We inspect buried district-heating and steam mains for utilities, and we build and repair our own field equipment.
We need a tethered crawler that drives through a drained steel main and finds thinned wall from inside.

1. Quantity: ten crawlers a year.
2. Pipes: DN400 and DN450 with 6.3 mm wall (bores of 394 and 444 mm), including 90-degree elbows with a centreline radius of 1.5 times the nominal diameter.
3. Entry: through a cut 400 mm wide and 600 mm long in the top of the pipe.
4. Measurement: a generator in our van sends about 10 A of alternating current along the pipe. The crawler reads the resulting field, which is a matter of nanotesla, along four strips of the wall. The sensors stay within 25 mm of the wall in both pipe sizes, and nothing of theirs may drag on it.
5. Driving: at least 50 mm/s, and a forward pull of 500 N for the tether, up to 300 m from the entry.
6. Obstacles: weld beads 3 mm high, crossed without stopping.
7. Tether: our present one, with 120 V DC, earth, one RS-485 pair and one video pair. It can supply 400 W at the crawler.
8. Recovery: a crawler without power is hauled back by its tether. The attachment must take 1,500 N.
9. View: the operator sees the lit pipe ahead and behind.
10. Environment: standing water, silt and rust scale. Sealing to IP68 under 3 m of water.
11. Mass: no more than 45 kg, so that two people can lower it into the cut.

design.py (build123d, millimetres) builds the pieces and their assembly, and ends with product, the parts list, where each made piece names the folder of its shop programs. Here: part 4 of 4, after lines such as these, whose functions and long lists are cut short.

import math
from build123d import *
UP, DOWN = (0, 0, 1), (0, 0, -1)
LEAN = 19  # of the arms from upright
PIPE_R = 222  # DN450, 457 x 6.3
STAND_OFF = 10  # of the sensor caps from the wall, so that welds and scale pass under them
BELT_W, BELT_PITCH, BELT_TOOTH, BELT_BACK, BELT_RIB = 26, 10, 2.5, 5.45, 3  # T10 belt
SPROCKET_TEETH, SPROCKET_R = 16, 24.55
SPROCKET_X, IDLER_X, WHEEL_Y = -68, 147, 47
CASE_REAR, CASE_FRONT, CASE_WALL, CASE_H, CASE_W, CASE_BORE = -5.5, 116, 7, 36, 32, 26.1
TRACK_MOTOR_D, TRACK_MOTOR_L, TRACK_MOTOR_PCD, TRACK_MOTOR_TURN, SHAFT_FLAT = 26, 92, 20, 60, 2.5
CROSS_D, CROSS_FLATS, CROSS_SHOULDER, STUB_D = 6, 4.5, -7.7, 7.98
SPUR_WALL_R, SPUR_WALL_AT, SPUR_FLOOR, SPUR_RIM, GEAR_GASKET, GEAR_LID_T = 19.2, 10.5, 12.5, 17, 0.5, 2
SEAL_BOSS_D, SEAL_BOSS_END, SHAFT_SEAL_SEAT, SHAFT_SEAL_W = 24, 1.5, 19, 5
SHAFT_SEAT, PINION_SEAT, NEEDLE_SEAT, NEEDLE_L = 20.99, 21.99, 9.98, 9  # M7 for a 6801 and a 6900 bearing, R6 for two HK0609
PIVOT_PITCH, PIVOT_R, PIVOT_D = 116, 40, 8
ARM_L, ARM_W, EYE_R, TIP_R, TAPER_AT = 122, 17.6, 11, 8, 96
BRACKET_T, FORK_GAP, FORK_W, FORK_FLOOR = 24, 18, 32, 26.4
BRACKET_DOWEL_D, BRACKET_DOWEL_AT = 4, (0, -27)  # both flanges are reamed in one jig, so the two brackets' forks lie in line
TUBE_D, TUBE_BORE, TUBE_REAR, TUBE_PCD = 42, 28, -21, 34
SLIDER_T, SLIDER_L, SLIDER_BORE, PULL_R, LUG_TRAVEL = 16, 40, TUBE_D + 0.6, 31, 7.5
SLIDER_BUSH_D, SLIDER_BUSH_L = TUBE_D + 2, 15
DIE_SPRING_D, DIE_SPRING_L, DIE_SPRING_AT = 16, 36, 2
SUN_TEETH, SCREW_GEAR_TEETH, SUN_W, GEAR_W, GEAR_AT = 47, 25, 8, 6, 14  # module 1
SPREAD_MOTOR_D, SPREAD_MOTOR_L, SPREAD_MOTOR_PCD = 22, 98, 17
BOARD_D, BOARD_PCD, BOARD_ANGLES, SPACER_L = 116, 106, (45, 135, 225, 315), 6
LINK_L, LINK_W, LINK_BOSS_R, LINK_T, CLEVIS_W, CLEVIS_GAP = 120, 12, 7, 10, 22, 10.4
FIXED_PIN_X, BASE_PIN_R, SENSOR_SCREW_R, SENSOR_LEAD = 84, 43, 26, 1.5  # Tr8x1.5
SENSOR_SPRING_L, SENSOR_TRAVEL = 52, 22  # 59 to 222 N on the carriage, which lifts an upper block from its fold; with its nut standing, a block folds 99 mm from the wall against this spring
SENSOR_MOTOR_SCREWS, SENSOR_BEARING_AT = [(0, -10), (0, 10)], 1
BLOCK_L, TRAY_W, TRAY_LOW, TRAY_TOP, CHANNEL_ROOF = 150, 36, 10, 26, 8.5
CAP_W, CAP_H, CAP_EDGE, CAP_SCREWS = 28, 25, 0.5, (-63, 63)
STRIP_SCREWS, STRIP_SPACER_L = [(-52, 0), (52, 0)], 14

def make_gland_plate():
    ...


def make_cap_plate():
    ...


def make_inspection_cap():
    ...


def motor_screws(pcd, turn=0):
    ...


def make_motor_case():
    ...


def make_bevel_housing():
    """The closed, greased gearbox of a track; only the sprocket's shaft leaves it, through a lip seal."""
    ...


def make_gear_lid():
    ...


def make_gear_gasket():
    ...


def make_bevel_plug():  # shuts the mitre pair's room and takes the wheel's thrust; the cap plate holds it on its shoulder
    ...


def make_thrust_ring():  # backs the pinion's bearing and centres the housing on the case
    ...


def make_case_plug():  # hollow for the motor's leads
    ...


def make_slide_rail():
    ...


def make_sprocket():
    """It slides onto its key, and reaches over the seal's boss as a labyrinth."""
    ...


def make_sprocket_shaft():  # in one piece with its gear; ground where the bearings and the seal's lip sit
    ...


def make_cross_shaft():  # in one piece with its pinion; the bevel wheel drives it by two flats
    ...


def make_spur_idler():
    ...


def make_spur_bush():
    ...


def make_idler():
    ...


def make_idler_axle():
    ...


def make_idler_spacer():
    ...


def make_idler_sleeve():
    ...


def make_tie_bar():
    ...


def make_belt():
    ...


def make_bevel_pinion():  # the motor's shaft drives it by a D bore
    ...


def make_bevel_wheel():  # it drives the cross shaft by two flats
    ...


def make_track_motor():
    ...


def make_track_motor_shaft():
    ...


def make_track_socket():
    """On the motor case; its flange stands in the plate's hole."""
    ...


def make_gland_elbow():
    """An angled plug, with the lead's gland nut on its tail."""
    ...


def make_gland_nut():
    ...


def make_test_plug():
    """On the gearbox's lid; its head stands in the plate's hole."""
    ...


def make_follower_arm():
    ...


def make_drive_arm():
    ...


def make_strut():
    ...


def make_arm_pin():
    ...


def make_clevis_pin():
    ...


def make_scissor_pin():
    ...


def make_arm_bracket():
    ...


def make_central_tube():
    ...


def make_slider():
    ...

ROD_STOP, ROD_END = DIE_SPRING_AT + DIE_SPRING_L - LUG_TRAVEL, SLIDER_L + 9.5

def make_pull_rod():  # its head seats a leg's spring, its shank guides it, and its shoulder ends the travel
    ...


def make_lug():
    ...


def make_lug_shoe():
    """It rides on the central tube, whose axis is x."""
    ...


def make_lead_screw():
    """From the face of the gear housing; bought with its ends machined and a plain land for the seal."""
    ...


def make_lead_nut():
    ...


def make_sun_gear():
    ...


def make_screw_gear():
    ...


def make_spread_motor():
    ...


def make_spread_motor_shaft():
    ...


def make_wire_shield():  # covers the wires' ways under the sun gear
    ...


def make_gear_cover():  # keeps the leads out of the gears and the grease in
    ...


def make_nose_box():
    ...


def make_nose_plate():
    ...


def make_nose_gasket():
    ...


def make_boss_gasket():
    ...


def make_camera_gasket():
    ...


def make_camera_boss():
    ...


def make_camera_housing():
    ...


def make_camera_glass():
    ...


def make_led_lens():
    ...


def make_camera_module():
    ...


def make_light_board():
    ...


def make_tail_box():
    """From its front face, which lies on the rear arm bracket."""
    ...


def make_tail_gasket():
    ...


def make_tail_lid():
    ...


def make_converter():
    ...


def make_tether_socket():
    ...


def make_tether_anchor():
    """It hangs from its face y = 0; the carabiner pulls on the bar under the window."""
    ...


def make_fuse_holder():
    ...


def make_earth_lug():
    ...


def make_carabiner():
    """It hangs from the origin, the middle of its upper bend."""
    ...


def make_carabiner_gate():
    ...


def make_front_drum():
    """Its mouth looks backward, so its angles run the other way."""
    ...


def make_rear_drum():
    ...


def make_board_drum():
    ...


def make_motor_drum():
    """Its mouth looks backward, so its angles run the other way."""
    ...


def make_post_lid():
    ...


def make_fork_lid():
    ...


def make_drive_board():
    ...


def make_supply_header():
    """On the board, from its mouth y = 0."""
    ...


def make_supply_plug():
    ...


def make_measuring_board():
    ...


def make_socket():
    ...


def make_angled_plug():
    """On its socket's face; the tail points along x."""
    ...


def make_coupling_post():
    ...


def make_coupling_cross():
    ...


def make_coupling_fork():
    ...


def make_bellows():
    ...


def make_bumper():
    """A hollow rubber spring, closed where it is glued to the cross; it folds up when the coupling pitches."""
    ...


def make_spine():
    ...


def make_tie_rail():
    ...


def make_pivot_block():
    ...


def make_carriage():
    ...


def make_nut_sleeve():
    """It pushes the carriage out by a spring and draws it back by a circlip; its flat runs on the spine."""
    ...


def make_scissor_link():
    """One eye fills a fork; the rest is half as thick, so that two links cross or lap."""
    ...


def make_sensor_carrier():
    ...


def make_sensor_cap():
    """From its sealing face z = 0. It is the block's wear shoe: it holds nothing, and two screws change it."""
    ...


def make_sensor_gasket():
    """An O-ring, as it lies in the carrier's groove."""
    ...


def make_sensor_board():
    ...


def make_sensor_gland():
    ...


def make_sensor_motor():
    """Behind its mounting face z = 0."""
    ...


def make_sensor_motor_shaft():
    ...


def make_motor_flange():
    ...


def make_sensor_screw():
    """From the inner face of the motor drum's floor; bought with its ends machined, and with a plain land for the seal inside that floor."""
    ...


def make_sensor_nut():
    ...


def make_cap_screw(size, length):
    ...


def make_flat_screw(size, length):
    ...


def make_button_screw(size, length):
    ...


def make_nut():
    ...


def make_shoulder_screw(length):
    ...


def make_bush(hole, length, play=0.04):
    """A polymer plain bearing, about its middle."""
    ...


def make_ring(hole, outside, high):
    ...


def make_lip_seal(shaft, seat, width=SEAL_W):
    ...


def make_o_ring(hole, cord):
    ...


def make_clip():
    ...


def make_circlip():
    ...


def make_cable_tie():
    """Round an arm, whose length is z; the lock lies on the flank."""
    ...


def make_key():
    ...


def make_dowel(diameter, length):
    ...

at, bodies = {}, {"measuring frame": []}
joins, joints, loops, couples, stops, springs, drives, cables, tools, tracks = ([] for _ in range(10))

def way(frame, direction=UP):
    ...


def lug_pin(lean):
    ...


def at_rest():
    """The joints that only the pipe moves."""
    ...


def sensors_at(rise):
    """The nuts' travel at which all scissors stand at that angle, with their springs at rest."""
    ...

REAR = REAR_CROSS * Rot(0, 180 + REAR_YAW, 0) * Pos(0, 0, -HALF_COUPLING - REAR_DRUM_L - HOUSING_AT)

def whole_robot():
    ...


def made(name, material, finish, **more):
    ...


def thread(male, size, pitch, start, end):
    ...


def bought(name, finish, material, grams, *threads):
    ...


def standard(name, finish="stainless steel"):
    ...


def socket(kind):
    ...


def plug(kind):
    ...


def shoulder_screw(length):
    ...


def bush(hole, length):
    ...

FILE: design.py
def face_threads(pcd):
    return [thread(False, 3, 0.5, (x, y, 0), (x, y, -7.5)) for x, y in motor_screws(pcd)]


def working(spread, rise, travel, front_yaw=0, rear_yaw=0):
    sprockets = {name: round(360 * travel / (SPROCKET_TEETH * BELT_PITCH)) for name in tracks}
    return {**at_rest(), **sensors_at(rise), **sprockets, "roll": travel, "front spread": spread, "rear spread": spread, "front yaw": front_yaw, "rear yaw": rear_yaw}


# Where the tracks meet the wall of the pipe, and the sensor blocks read it
WALL_LEAN = math.degrees(math.acos((math.sqrt(PIPE_R**2 - BELT_W**2 / 4) - PIVOT_R - WHEEL_Y - SPROCKET_R - BELT_BACK - BELT_RIB) / ARM_L))
WALL_SPREAD = round(lug_pin(WALL_LEAN) - lug_pin(LEAN), 1)
WALL_RISE = math.degrees(math.asin((math.sqrt(PIPE_R**2 - CAP_W**2 / 4) - STAND_OFF - BASE_PIN_R - TRAY_TOP - CAP_H) / (2 * LINK_L)))

ALUMINIUM, STAINLESS, FREE_CUTTING, RUBBER = "aluminium 6061-T6", "stainless steel 304", "stainless steel 303", "rubber NBR"
HARD_STAINLESS, CASE_STEEL, BRONZE, LAMINATE = "stainless steel 420", "case-hardening steel 16MnCr5", "phosphor bronze", "phenolic laminate"
TRACK_MOTOR = "DC gear motor 26 mm, 24 V 20 W, planetary 111:1, with encoder"
SPREAD_MOTOR = "DC gear motor 22 mm, 24 V 30 W, high-torque planetary 111:1 for 4.3 N m, with encoder"
SENSOR_MOTOR = "flat DC gear motor 26 x 21.5, 24 V 1 W, 207:1, with encoder"
SENSOR_SCREW = "lead screw Tr8x1.5, stainless, ends machined, with bronze nut"
LEAD_SCREW = "lead screw Tr10x2, stainless, ends machined, with bronze nut"
EIGHT_POLES, HYBRID = "8 poles 2 A", "Y-coded, 4 poles 6 A and 4 for data"
ELBOW = "M8 angled plug, 6 poles 1.5 A, with gland nut, IP68"


def copies(name, piece):
    return [where * piece for where in at[name]]


if __name__ == "__main__":
    order = whole_robot()
    assembly = Compound(children=[
        *copies("Gland plate", make_gland_plate()),  # Gland plate
        *copies("Cap plate", make_cap_plate()),  # Cap plate
        *copies("Inspection cap", make_inspection_cap()),  # Inspection cap
        *copies("Motor case", make_motor_case()),  # Motor case
        *copies("Case plug", make_case_plug()),  # Case plug
        *copies("Bevel housing", make_bevel_housing()),  # Bevel housing
        *copies("Idler", make_idler()),  # Idler
        *copies("Central tube", make_central_tube()),  # Central tube
        *copies("Slider", make_slider()),  # Slider
        *copies("Lug", make_lug()),  # Lug
        *copies("Nose box", make_nose_box()),  # Nose box
        *copies("Nose plate", make_nose_plate()),  # Nose plate
        *copies("Camera boss", make_camera_boss()),  # Camera boss
        *copies("Tail box", make_tail_box()),  # Tail box
        *copies("Tail lid", make_tail_lid()),  # Tail lid
        *copies("Front drum", make_front_drum()),  # Front drum
        *copies("Rear drum", make_rear_drum()),  # Rear drum
        *copies("Board drum", make_board_drum()),  # Board drum
        *copies("Motor drum", make_motor_drum()),  # Motor drum
        *copies("Post lid", make_post_lid()),  # Post lid
        *copies("Fork lid", make_fork_lid()),  # Fork lid
        *copies("Spine", make_spine()),  # Spine
        *copies("Pivot block", make_pivot_block()),  # Pivot block

        *copies("Carriage", make_carriage()),  # Carriage
        *copies("Scissor link", make_scissor_link()),  # Scissor link
        *copies("Sensor carrier", make_sensor_carrier()),  # Sensor carrier
        *copies("Sensor cap", make_sensor_cap()),  # Sensor cap
        *copies("Motor flange", make_motor_flange()),  # Motor flange
        *copies("Sprocket", make_sprocket()),  # Sprocket
        *copies("Sprocket shaft", make_sprocket_shaft()),  # Sprocket shaft
        *copies("Spur idler", make_spur_idler()),  # Spur idler
        *copies("Spur bush", make_spur_bush()),  # Spur bush
        *copies("Cross shaft", make_cross_shaft()),  # Cross shaft
        *copies("Gear lid", make_gear_lid()),  # Gear lid
        *copies("Gear gasket", make_gear_gasket()),  # Gear gasket
        *copies("Bevel plug", make_bevel_plug()),  # Bevel plug
        *copies("Idler axle", make_idler_axle()),  # Idler axle
        *copies("Idler spacer", make_idler_spacer()),  # Idler spacer
        *copies("Idler sleeve", make_idler_sleeve()),  # Idler sleeve
        *copies("Tie bar", make_tie_bar()),  # Tie bar
        *copies("Arm pin", make_arm_pin()),  # Arm pin
        *copies("Clevis pin", make_clevis_pin()),  # Clevis pin
        *copies("Scissor pin", make_scissor_pin()),  # Scissor pin
        *copies("Sun gear", make_sun_gear()),  # Sun gear
        *copies("Pull rod", make_pull_rod()),  # Pull rod
        *copies("Nut sleeve", make_nut_sleeve()),  # Nut sleeve
        *copies("Coupling post", make_coupling_post()),  # Coupling post
        *copies("Arm bracket", make_arm_bracket()),  # Arm bracket
        *copies("Tie rail", make_tie_rail()),  # Tie rail
        *copies("Follower arm", make_follower_arm()),  # Follower arm
        *copies("Drive arm", make_drive_arm()),  # Drive arm
        *copies("Strut", make_strut()),  # Strut
        *copies("Coupling cross", make_coupling_cross()),  # Coupling cross
        *copies("Coupling fork", make_coupling_fork()),  # Coupling fork
        *copies("Tether anchor", make_tether_anchor()),  # Tether anchor
        *copies("Wire shield", make_wire_shield()),  # Wire shield
        *copies("Screw gear", make_screw_gear()),  # Screw gear
        *copies("Thrust ring", make_thrust_ring()),  # Thrust ring
        *copies("Slide rail", make_slide_rail()),  # Slide rail
        *copies("Lug shoe", make_lug_shoe()),  # Lug shoe
        *copies("Gear cover", make_gear_cover()),  # Gear cover
        *copies("Camera housing", make_camera_housing()),  # Camera housing
        *copies("Nose gasket", make_nose_gasket()),  # Nose gasket
        *copies("Boss gasket", make_boss_gasket()),  # Boss gasket
        *copies("Camera gasket", make_camera_gasket()),  # Camera gasket
        *copies("Tail gasket", make_tail_gasket()),  # Tail gasket
        *copies("Sensor gasket", make_sensor_gasket()),  # Sensor gasket
        *copies("Drive board", make_drive_board()),  # Drive board
        *copies("Measuring board", make_measuring_board()),  # Measuring board
        *copies("Sensor board", make_sensor_board()),  # Sensor board
        *copies("Light board", make_light_board()),  # Light board
        *copies("Belt", make_belt()),  # Belt
        *copies("Bevel pinion", make_bevel_pinion()),  # Bevel pinion
        *copies("Bevel wheel", make_bevel_wheel()),  # Bevel wheel
        *copies("Track motor", make_track_motor()),  # Track motor
        *copies("Track motor shaft", make_track_motor_shaft()),  # Track motor shaft
        *copies("Spread motor", make_spread_motor()),  # Spread motor
        *copies("Spread motor shaft", make_spread_motor_shaft()),  # Spread motor shaft
        *copies("Sensor motor", make_sensor_motor()),  # Sensor motor
        *copies("Sensor motor shaft", make_sensor_motor_shaft()),  # Sensor motor shaft
        *copies("Sensor screw", make_sensor_screw()),  # Sensor screw
        *copies("Sensor nut", make_sensor_nut()),  # Sensor nut
        *copies("Lead screw", make_lead_screw()),  # Lead screw
        *copies("Lead nut", make_lead_nut()),  # Lead nut
        *copies("Track socket", make_track_socket()),  # Track socket
        *copies("Gland elbow", make_gland_elbow()),  # Gland elbow
        *copies("Gland nut", make_gland_nut()),  # Gland nut
        *copies("Test plug", make_test_plug()),  # Test plug
        *copies("Sensor gland", make_sensor_gland()),  # Sensor gland
        *copies("Socket", make_socket()),  # Socket
        *copies("Angled plug", make_angled_plug()),  # Angled plug
        *copies("Bus socket", make_socket()),  # Bus socket
        *copies("Bus plug", make_angled_plug()),  # Bus plug
        *copies("Tether socket", make_tether_socket()),  # Tether socket
        *copies("Supply header", make_supply_header()),  # Supply header
        *copies("Supply plug", make_supply_plug()),  # Supply plug
        *copies("Converter", make_converter()),  # Converter
        *copies("Camera module", make_camera_module()),  # Camera module
        *copies("Camera glass", make_camera_glass()),  # Camera glass
        *copies("LED lens", make_led_lens()),  # LED lens
        *copies("Fuse holder", make_fuse_holder()),  # Fuse holder
        *copies("Rail fuse holder", make_fuse_holder()),  # Rail fuse holder
        *copies("Earth lug", make_earth_lug()),  # Earth lug
        *copies("Earth stud", make_flat_screw(4, 12)),  # Earth stud
        *copies("Toothed washer", make_ring(4.3, 8, 0.5)),  # Toothed washer
        *copies("Nut M4", make_nut()),  # Nut M4
        *copies("Cable tie", make_cable_tie()),  # Cable tie
        *copies("Sealing screw", make_flat_screw(3, 12)),  # Sealing screw
        *copies("Test screw", make_flat_screw(4, 10)),  # Test screw
        *copies("Carabiner", make_carabiner()),  # Carabiner
        *copies("Carabiner gate", make_carabiner_gate()),  # Carabiner gate
        *copies("Bellows", make_bellows()),  # Bellows
        *copies("Bumper", make_bumper()),  # Bumper
        *copies("Die spring", make_ring(8.2, DIE_SPRING_D - 0.5, DIE_SPRING_L)),  # Die spring
        *copies("Sensor spring", make_ring(14.6, 19.4, SENSOR_SPRING_L)),  # Sensor spring
        *copies("Bonded seal", make_ring(5.2, 10, 1)),  # Bonded seal
        *copies("Board spacer", make_ring(3.2, 6, SPACER_L)),  # Board spacer
        *copies("Sensor spacer", make_ring(2.2, 5, STRIP_SPACER_L)),  # Sensor spacer
        *copies("Key", make_key()),  # Key
        *copies("Dowel", make_dowel(3, 10)),  # Dowel
        *copies("Bracket dowel", make_dowel(BRACKET_DOWEL_D, 12)),  # Bracket dowel
        *copies("Clip", make_clip()),  # Clip
        *copies("Circlip", make_circlip()),  # Circlip
        *copies("Needle bearing", make_ring(CROSS_D + 0.03, 10, NEEDLE_L)),  # Needle bearing
        *copies("686 inner ring", make_ring(6, 8.2, 5)),  # 686 inner ring
        *copies("686 outer ring", make_ring(8.6, 13, 5)),  # 686 outer ring
        *copies("608 inner ring", make_ring(8, 12.5, 7)),  # 608 inner ring
        *copies("608 outer ring", make_ring(13.1, 22, 7)),  # 608 outer ring
        *copies("6800 inner ring", make_ring(10, 12.9, 5)),  # 6800 inner ring
        *copies("6800 outer ring", make_ring(13.4, 19, 5)),  # 6800 outer ring
        *copies("6801 inner ring", make_ring(12, 14.9, 5)),  # 6801 inner ring
        *copies("6801 outer ring", make_ring(15.4, 21, 5)),  # 6801 outer ring
        *copies("6900 inner ring", make_ring(10, 13.8, 6)),  # 6900 inner ring
        *copies("6900 outer ring", make_ring(14.4, 22, 6)),  # 6900 outer ring
        *copies("Lip seal 6", make_lip_seal(6, 12)),  # Lip seal 6
        *copies("Lip seal 8", make_lip_seal(8, 14)),  # Lip seal 8
        *copies("Lip seal 10", make_lip_seal(10, 22)),  # Lip seal 10
        *copies("Lip seal 12", make_lip_seal(12, SHAFT_SEAL_SEAT, SHAFT_SEAL_W)),  # Lip seal 12
        *copies("Plug O-ring", make_o_ring(23, 1.5)),  # Plug O-ring
        *copies("Bevel O-ring", make_o_ring(20, 1.5)),  # Bevel O-ring
        *copies("Tube O-ring", make_o_ring(39, 1.5)),  # Tube O-ring
        *copies("Post O-ring", make_o_ring(13, 1.5)),  # Post O-ring
        *copies("Spine O-ring", make_o_ring(25, 1.5)),  # Spine O-ring
        *copies("Lid O-ring", make_o_ring(125, 2.5)),  # Lid O-ring
        *copies("Bush 6x8", make_bush(6, 8)),  # Bush 6x8
        *copies("Bush 8x8", make_bush(8, 8)),  # Bush 8x8
        *copies("Bush 8x10", make_bush(8, 10)),  # Bush 8x10
        *copies("Bush 8x25", make_bush(8, 25)),  # Bush 8x25
        *copies("Bush 8x18", make_bush(8, FORK_GAP - 0.15)),  # Bush 8x18
        *copies("Bush 42x15", make_bush(TUBE_D, SLIDER_BUSH_L, 0.12)),  # Bush 42x15
        *copies("Shoulder screw 8x10", make_shoulder_screw(10)),  # Shoulder screw 8x10
        *copies("Shoulder screw 8x20", make_shoulder_screw(20)),  # Shoulder screw 8x20
        *copies("Shoulder screw 8x25", make_shoulder_screw(25)),  # Shoulder screw 8x25
        *copies("Shoulder screw 8x35", make_shoulder_screw(35)),  # Shoulder screw 8x35
        *copies("Cap screw M2x4", make_cap_screw(2, 4)),  # Cap screw M2x4
        *copies("Cap screw M2x20", make_cap_screw(2, 20)),  # Cap screw M2x20
        *copies("Cap screw M3x12", make_cap_screw(3, 12)),  # Cap screw M3x12
        *copies("Cap screw M3x18", make_cap_screw(3, 18)),  # Cap screw M3x18
        *copies("Cap screw M3x25", make_cap_screw(3, 25)),  # Cap screw M3x25
        *copies("Cap screw M3x45", make_cap_screw(3, 45)),  # Cap screw M3x45
        *copies("Cap screw M5x16", make_cap_screw(5, 16)),  # Cap screw M5x16
        *copies("Cap screw M5x25", make_cap_screw(5, 25)),  # Cap screw M5x25
        *copies("Cap screw M5x35", make_cap_screw(5, 35)),  # Cap screw M5x35
        *copies("Flat screw M2x5", make_flat_screw(2, 5)),  # Flat screw M2x5
        *copies("Flat screw M2x6", make_flat_screw(2, 6)),  # Flat screw M2x6
        *copies("Flat screw M3x8", make_flat_screw(3, 8)),  # Flat screw M3x8
        *copies("Flat screw M3x12", make_flat_screw(3, 12)),  # Flat screw M3x12
        *copies("Flat screw M3x16", make_flat_screw(3, 16)),  # Flat screw M3x16
        *copies("Flat screw M3x25", make_flat_screw(3, 25)),  # Flat screw M3x25
        *copies("Flat screw M4x12", make_flat_screw(4, 12)),  # Flat screw M4x12
        *copies("Flat screw M5x16", make_flat_screw(5, 16)),  # Flat screw M5x16
        *copies("Button screw M3x5", make_button_screw(3, 5)),  # Button screw M3x5
        *copies("Button screw M3x8", make_button_screw(3, 8)),  # Button screw M3x8
        *copies("Button screw M3x12", make_button_screw(3, 12)),  # Button screw M3x12
        *copies("Button screw M4x8", make_button_screw(4, 8)),  # Button screw M4x8
        *copies("Button screw M5x20", make_button_screw(5, 20)),  # Button screw M5x20
    ])

    pieces = {
        **made("Gland plate", ALUMINIUM, "aluminium"),
        **made("Cap plate", ALUMINIUM, "aluminium"),
        **made("Inspection cap", ALUMINIUM, "aluminium"),
        **made("Motor case", ALUMINIUM, "aluminium", threads=[thread(False, 28, 1, (CASE_FRONT, WHEEL_Y, 0), (CASE_FRONT - 7, WHEEL_Y, 0))]),
        **made("Case plug", ALUMINIUM, "aluminium", threads=[thread(True, 28, 1, (0, 0, -5), (0, 0, 1.5))]),
        **made("Bevel housing", ALUMINIUM, "aluminium"),
        **made("Idler", ALUMINIUM, "aluminium"),
        **made("Central tube", ALUMINIUM, "aluminium"),
        **made("Slider", ALUMINIUM, "aluminium"),
        **made("Lug", ALUMINIUM, "aluminium"),
        **made("Nose box", ALUMINIUM, "aluminium"),
        **made("Nose plate", ALUMINIUM, "aluminium"),
        **made("Camera boss", ALUMINIUM, "aluminium"),
        **made("Tail box", ALUMINIUM, "aluminium"),
        **made("Tail lid", ALUMINIUM, "aluminium"),
        **made("Front drum", ALUMINIUM, "aluminium"),
        **made("Rear drum", ALUMINIUM, "aluminium"),
        **made("Board drum", ALUMINIUM, "aluminium"),
        **made("Motor drum", ALUMINIUM, "aluminium"),
        **made("Post lid", ALUMINIUM, "aluminium"),
        **made("Fork lid", ALUMINIUM, "aluminium"),
        **made("Spine", ALUMINIUM, "aluminium"),
        **made("Pivot block", ALUMINIUM, "aluminium"),
        **made("Carriage", BRONZE, "bronze"),
        **made("Scissor link", ALUMINIUM, "aluminium"),
        **made("Sensor carrier", ALUMINIUM, "aluminium"),
        **made("Sensor cap", LAMINATE, "#cdbf9b plastic"),
        **made("Motor flange", ALUMINIUM, "aluminium"),
        **made("Sprocket", FREE_CUTTING, "stainless steel"),
        **made("Sprocket shaft", HARD_STAINLESS, "stainless steel"),
        **made("Spur idler", CASE_STEEL, "steel"),
        **made("Spur bush", BRONZE, "bronze"),
        **made("Cross shaft", CASE_STEEL, "steel"),
        **made("Bevel pinion", CASE_STEEL, "steel"),
        **made("Bevel wheel", CASE_STEEL, "steel"),
        **made("Gear lid", STAINLESS, "stainless steel"),
        **made("Gear gasket", RUBBER, "black rubber"),
        **made("Bevel plug", BRONZE, "bronze"),
        **made("Idler axle", FREE_CUTTING, "stainless steel"),
        **made("Idler spacer", FREE_CUTTING, "stainless steel"),
        **made("Idler sleeve", FREE_CUTTING, "stainless steel"),
        **made("Tie bar", FREE_CUTTING, "stainless steel"),
        **made("Arm pin", FREE_CUTTING, "stainless steel"),
        **made("Clevis pin", FREE_CUTTING, "stainless steel"),
        **made("Scissor pin", FREE_CUTTING, "stainless steel"),
        **made("Sun gear", FREE_CUTTING, "stainless steel"),
        **made("Pull rod", FREE_CUTTING, "stainless steel", threads=[thread(True, 5, 0.8, (0, 0, SLIDER_L + 1.5), (0, 0, ROD_END))]),
        **made("Nut sleeve", FREE_CUTTING, "stainless steel"),
        **made("Coupling post", FREE_CUTTING, "stainless steel"),
        **made("Arm bracket", STAINLESS, "stainless steel"),
        **made("Tie rail", STAINLESS, "stainless steel"),
        **made("Follower arm", STAINLESS, "stainless steel"),
        **made("Drive arm", STAINLESS, "stainless steel"),
        **made("Strut", STAINLESS, "stainless steel"),
        **made("Coupling cross", STAINLESS, "stainless steel"),
        **made("Coupling fork", STAINLESS, "stainless steel"),
        **made("Tether anchor", STAINLESS, "stainless steel"),
        **made("Wire shield", STAINLESS, "stainless steel"),
        **made("Screw gear", BRONZE, "bronze"),
        **made("Thrust ring", ALUMINIUM, "aluminium"),
        **made("Slide rail", "acetal (POM)", "black plastic"),
        **made("Lug shoe", "acetal (POM)", "black plastic"),
        **made("Gear cover", "PA12", "white plastic"),
        **made("Camera housing", ALUMINIUM, "#16181d paint"),
        **made("Nose gasket", RUBBER, "black rubber"),
        **made("Boss gasket", RUBBER, "black rubber"),
        **made("Camera gasket", RUBBER, "black rubber"),
        **made("Tail gasket", RUBBER, "black rubber"),
        **made("Drive board", "FR4", "green plastic"),
        **made("Measuring board", "FR4", "green plastic"),
        **made("Sensor board", "FR4", "green plastic"),
        **made("Light board", "FR4", "green plastic"),
        "Belt": bought("timing belt T10-590, 26 wide, teeth faced with polyamide fabric, ribbed rubber back", "#4b3d2e rubber", "rubber NBR", 160),
        "Track motor": bought(TRACK_MOTOR, "black paint", "steel C45", 245, *face_threads(TRACK_MOTOR_PCD)),
        "Track motor shaft": bought(TRACK_MOTOR, "steel", "stainless steel 420", 6),
        "Spread motor": bought(SPREAD_MOTOR, "black paint", "steel C45", 195, *face_threads(SPREAD_MOTOR_PCD)),
        "Spread motor shaft": bought(SPREAD_MOTOR, "steel", "stainless steel 420", 5),
        "Sensor motor": bought(SENSOR_MOTOR, "black plastic", "PA6", 27, *(thread(False, 2, 0.4, (x, y, 0), (x, y, -3.6)) for x, y in SENSOR_MOTOR_SCREWS)),
        "Sensor motor shaft": bought(SENSOR_MOTOR, "steel", "stainless steel 420", 1),
        "Sensor screw": bought(SENSOR_SCREW, "stainless steel", STAINLESS, 61),
        "Sensor nut": bought(SENSOR_SCREW, "bronze", "phosphor bronze", 9),
        "Lead screw": bought(LEAD_SCREW, "stainless steel", STAINLESS, 78, thread(False, 4, 0.7, (0, 0, GEAR_AT + GEAR_W - 0.2), (0, 0, GEAR_AT + GEAR_W - 10.2))),
        "Lead nut": bought(LEAD_SCREW, "bronze", "phosphor bronze", 22),
        "Track socket": bought("M8 panel socket with seal, 6 poles 1.5 A, IP68", "nickel", "brass C360", 7, thread(True, 8, 1, (0, 0, 0), (0, 0, -4)), thread(True, 8, 1, (0, 0, 6), (0, 0, 12))),
        "Gland elbow": bought(ELBOW, "nickel", "brass C360", 15, thread(False, 8, 1, (0, 0, 0), (0, 0, 6.5))),
        "Gland nut": bought(ELBOW, "black plastic", "PA6", 2),
        "Test plug": bought("screw plug M5x0.5 with seal", "stainless steel", STAINLESS, 6, thread(True, 5, 0.5, (0, 0, 0), (0, 0, -GEAR_LID_T))),
        "Sensor gland": bought("cable gland M8x1, IP68", "black plastic", "PA6", 3, thread(True, 8, 1, (0, 0, 0), (0, 0, -6))),
        "Socket": socket(EIGHT_POLES),
        "Angled plug": plug(EIGHT_POLES),
        "Bus socket": socket(HYBRID),
        "Bus plug": plug(HYBRID),
        "Tether socket": bought("tether socket M16, 7 poles, 250 V 8 A, IP68", "#1d3550 plastic", "PA6", 25, thread(True, 16, 1.5, (0, 0, 0), (0, 0, -6))),
        "Supply header": bought("Micro-Fit 3.0 right-angle header 43045-0400, 4 poles 8.5 A", "black plastic", "PA6", 1),
        "Supply plug": bought("Micro-Fit 3.0 plug 43025-0400 with crimp contacts, 4 poles 8.5 A", "black plastic", "PA6", 0.8),
        "Converter": bought("DC-DC converter, quarter brick, 120 V to 24 V, 400 W", "black plastic", ALUMINIUM, 85),
        "Camera module": bought("analogue HD camera module 5 V, balanced video output, with M12 lens", "black plastic", "PC", 9, thread(True, 12, 0.5, (0, 0, 0), (0, 0, 3.8))),
        "Camera glass": bought("toughened glass disc 14 x 1.5", "clear", "glass", 0.6),
        "LED lens": bought("frosted LED lens 11 mm", "white plastic", "PC", 0.5),
        "Fuse holder": bought("fuse holder 5 x 20 with fuse T4A, 250 V DC", "black plastic", "PA6", 5),
        "Rail fuse holder": bought("fuse holder 5 x 20 with fuse T10A, 32 V DC", "black plastic", "PA6", 5),
        "Earth lug": bought("ring lug M4, tinned", "steel", "copper", 0.8),
        "Earth stud": bought("countersunk sealing screw M4 x 12 with O-ring, A2", "stainless steel", STAINLESS, 1.4, thread(True, 4, 0.7, (0, 0, -2.5), (0, 0, -12))),
        "Toothed washer": bought("DIN 6798 A toothed washer 4.3, A2", "stainless steel", STAINLESS, 0.1),
        "Nut M4": standard("ISO4032 M4"),
        "Cable tie": bought("cable tie 3.6 x 140", "black plastic", "PA6", 0.4),
        "Sealing screw": bought("countersunk sealing screw M3 x 12 with O-ring, A2", "stainless steel", STAINLESS, 0.8, thread(True, 3, 0.5, (0, 0, -1.9), (0, 0, -12))),
        "Test screw": bought("countersunk sealing screw M4 x 10 with O-ring, A2", "stainless steel", STAINLESS, 1.2, thread(True, 4, 0.7, (0, 0, -2.5), (0, 0, -10))),
        "Carabiner": bought("carabiner 7 x 80, A4", "stainless steel", "stainless steel 316", 45),
        "Carabiner gate": bought("carabiner 7 x 80, A4", "stainless steel", "stainless steel 316", 11),
        "Bellows": bought("rubber bellows 30 x 42 x 37", "black rubber", "rubber EPDM", 14),
        "Bumper": bought("hollow rubber spring 42 x 45 free, ribbed", "#8b8a86 rubber", "rubber EPDM", 12),
        "Die spring": bought("ISO 10243 die spring 16 x 8, free length 38, 72.1 N/mm", "yellow paint", "spring steel", 20),
        "Sensor spring": bought("compression spring, wire 2.4, outside 19.4, 8 active coils, ends ground, free length 60, 7.4 N/mm, stainless", "stainless steel", STAINLESS, 19),
        "Bonded seal": bought("bonded sealing washer M5", "stainless steel", STAINLESS, 0.4),
        "Board spacer": bought("spacer 3.2 x 6 x 6", "white plastic", "PA6", 0.2),
        "Sensor spacer": bought("spacer 2.2 x 5 x 14", "white plastic", "PA6", 0.3),
        "Key": bought("DIN 6885 A key 3 x 3 x 12", "steel", STAINLESS, 0.8),
        "Dowel": standard("ISO2338 3x10"),
        "Bracket dowel": standard("ISO2338 4x12"),
        "Clip": standard("DIN6799 4"),
        "Circlip": bought("DIN 471 circlip 12 x 1, stainless", "stainless steel", "stainless spring steel 301", 0.5),
        "Needle bearing": bought("drawn cup needle bearing HK0609, 6 x 10 x 9", "steel", "bearing steel 100Cr6", 2.5),
        "686 inner ring": standard("BEARING 686"),
        "686 outer ring": standard("BEARING 686"),
        "608 inner ring": standard("BEARING 608"),
        "608 outer ring": standard("BEARING 608"),
        "6800 inner ring": standard("BEARING 6800"),  # 2RS, stainless, filled with waterproof grease
        "6800 outer ring": standard("BEARING 6800"),
        "6801 inner ring": standard("BEARING 6801"),
        "6801 outer ring": standard("BEARING 6801"),
        "6900 inner ring": standard("BEARING 6900"),
        "6900 outer ring": standard("BEARING 6900"),
        "Lip seal 6": bought("shaft lip seal 6 x 12 x 4, FKM", "black rubber", "rubber FKM", 0.6),
        "Lip seal 8": bought("shaft lip seal 8 x 14 x 4, FKM", "black rubber", "rubber FKM", 0.8),
        "Lip seal 10": bought("shaft lip seal 10 x 22 x 4, FKM", "black rubber", "rubber FKM", 1.6),
        "Lip seal 12": bought("shaft lip seal 12 x 19 x 5, FKM, with stainless spring", "black rubber", "rubber FKM", 1.5),
        "Sensor gasket": bought("O-ring 84 x 1.5, NBR", "black rubber", RUBBER, 0.6),
        "Plug O-ring": standard("ORING 23x1.5", "black rubber"),
        "Bevel O-ring": standard("ORING 20x1.5", "black rubber"),
        "Tube O-ring": standard("ORING 39x1.5", "black rubber"),
        "Post O-ring": standard("ORING 13x1.5", "black rubber"),
        "Spine O-ring": standard("ORING 25x1.5", "black rubber"),
        "Lid O-ring": standard("ORING 125x2.5", "black rubber"),
        "Bush 6x8": bush(6, 8),
        "Bush 8x8": bush(8, 8),
        "Bush 8x10": bush(8, 10),
        "Bush 8x25": bush(8, 25),
        "Bush 8x18": bush(8, 18),
        "Bush 42x15": bush(TUBE_D, SLIDER_BUSH_L),
        "Shoulder screw 8x10": shoulder_screw(10),
        "Shoulder screw 8x20": shoulder_screw(20),
        "Shoulder screw 8x25": shoulder_screw(25),
        "Shoulder screw 8x35": shoulder_screw(35),
        "Cap screw M2x4": standard("ISO4762 M2x4"),
        "Cap screw M2x20": standard("ISO4762 M2x20"),
        "Cap screw M3x12": standard("ISO4762 M3x12"),
        "Cap screw M3x18": standard("ISO4762 M3x18"),
        "Cap screw M3x25": standard("ISO4762 M3x25"),
        "Cap screw M3x45": standard("ISO4762 M3x45"),
        "Cap screw M5x16": standard("ISO4762 M5x16"),
        "Cap screw M5x25": standard("ISO4762 M5x25"),
        "Cap screw M5x35": standard("ISO4762 M5x35"),
        "Flat screw M2x5": standard("ISO10642 M2x5"),
        "Flat screw M2x6": standard("ISO10642 M2x6"),
        "Flat screw M3x8": standard("ISO10642 M3x8"),
        "Flat screw M3x12": standard("ISO10642 M3x12"),
        "Flat screw M3x16": standard("ISO10642 M3x16"),
        "Flat screw M3x25": standard("ISO10642 M3x25"),
        "Flat screw M4x12": standard("ISO10642 M4x12"),
        "Flat screw M5x16": standard("ISO10642 M5x16"),
        "Button screw M3x5": standard("ISO7380 M3x5"),
        "Button screw M3x8": standard("ISO7380 M3x8"),
        "Button screw M3x12": standard("ISO7380 M3x12"),
        "Button screw M4x8": standard("ISO7380 M4x8"),
        "Button screw M5x20": standard("ISO7380 M5x20"),
    }

    product = {
        "name": "Three-module in-pipe inspection crawler",
        "yearly": 10,
        "pieces": pieces,
        "bodies": bodies,
        "joins": joins,  # every screw is also set with thread locker, which is not listed
        "joints": joints,
        "stops": stops,
        "loops": loops,
        "couples": couples,
        "springs": springs,
        "drives": drives,
        "tools": tools,
        # Measuring: a generator in the van sends about 10 A AC along the pipe. Inside a sound wall that current makes no field; where the wall is thin
        #   it makes one, which the blocks read. So the robot carries no magnet.
        # Rails: isolated 120 V DC, 3.5 A from the tether, which the console's stop button cuts, through the T4A fuse to the converter in the tail box;
        #   the tether's earth core ends on its own screw there, and a green and yellow wire bonds the lid;
        #   24 V from the converter through the T10A fuse to the rear drive board (9.3 A at peak), and through that board's T5A fuse and the bus leads
        #   to the measuring (4.9 A) and the front drive board (4.3 A);
        #   a suppressor on each of the three boards holds that rail under 34 V;
        #   5 V, 1 A from a regulator on each board for controller, encoders, relays, camera and light, and through a filter for the fluxgates.
        # Data: the tether's RS-485 pair ends at an isolated transceiver on the rear drive board; CAN runs only between the three boards.
        # Track motors with encoders (0.7 A, limited to 0.85 A): bridges 1 to 3 of their drive board, by an M12 socket, a slack lead and the track's M8 plug.
        #   Without power, two relays on each board take the motors off their bridges and short them, so that a hauled robot feeds nothing into the rail.
        # Spread motors with encoders (1.3 A, limited to 1.6 A): bridge 4 of their drive board, by leads inside the central tube. The rise of its current
        #   tells where the tracks touch the wall; 2.2 mm more on the slider give 300 N a spring. Its limit stalls it near 500 N a spring, short of their stops.
        # Sensor motors with encoders (0.06 A, limited to 0.11 A): bridges 1 to 4 of the measuring board, by leads through the spine. The spreads give
        #   the pipe's bore, and each block is set 10 mm short of the wall; it drags on nothing, and gives on its spring if a deposit lifts it.
        # Spread and sensor drives find their zero outside the pipe, on the arm bracket and the fold stop. Their screws can't move without power,
        #   so the counts, which the console logs and each controller saves when a drive stops, still hold after a stop.
        # Fluxgates, four a block, behind a band-pass of 1.6 to 100 Hz: the measuring board's two converters, with input filters and a 4.096 V reference
        #   (4.4 nT a count, noise about 15 nT rms before averaging), by gland, pale lead, M12 socket and the spine.
        # Cameras with their light boards: the camera port of their drive board, by a lead beside the spread motor; that board's relay
        #   puts one camera at a time on the tether's video pair.
        # No brakes and no fans: the lead screws lock themselves, bridges or relays short the track motors, and the housings cool the boards.
        #   A dead robot is hauled back by its rope; the legs ride over welds on their springs, and the blocks fold on theirs in an elbow.
        "cables": cables,
        "rolls": {"along": [0, -1, 0], "wheels": []},
        "order": order,
        "show": [
            {"move": working(40, 9, 0), "seconds": 1.2},  # folded to enter the pipe
            {"move": working(WALL_SPREAD, WALL_RISE, 0), "seconds": 1.4},  # the tracks go out to the wall, the sensors close to it
            {"move": working(WALL_SPREAD, WALL_RISE, 240), "seconds": 1.8, "steady": True},  # scanning
            {"move": working(WALL_SPREAD, 12, 320, -28, 34), "seconds": 1.2},  # through an elbow
            {"move": working(0, 24, 400), "seconds": 1},
        ],
        "spec": {
            "grams": 38000,
            "volts": 120,
            "watts": 400,
            "ip": 68,
            "loads": [{"on": "Tether anchor-1", "newtons": 1500, "way": way(REAR, DOWN)}],  # hauled back without power, its tracks skidding
        },
    }
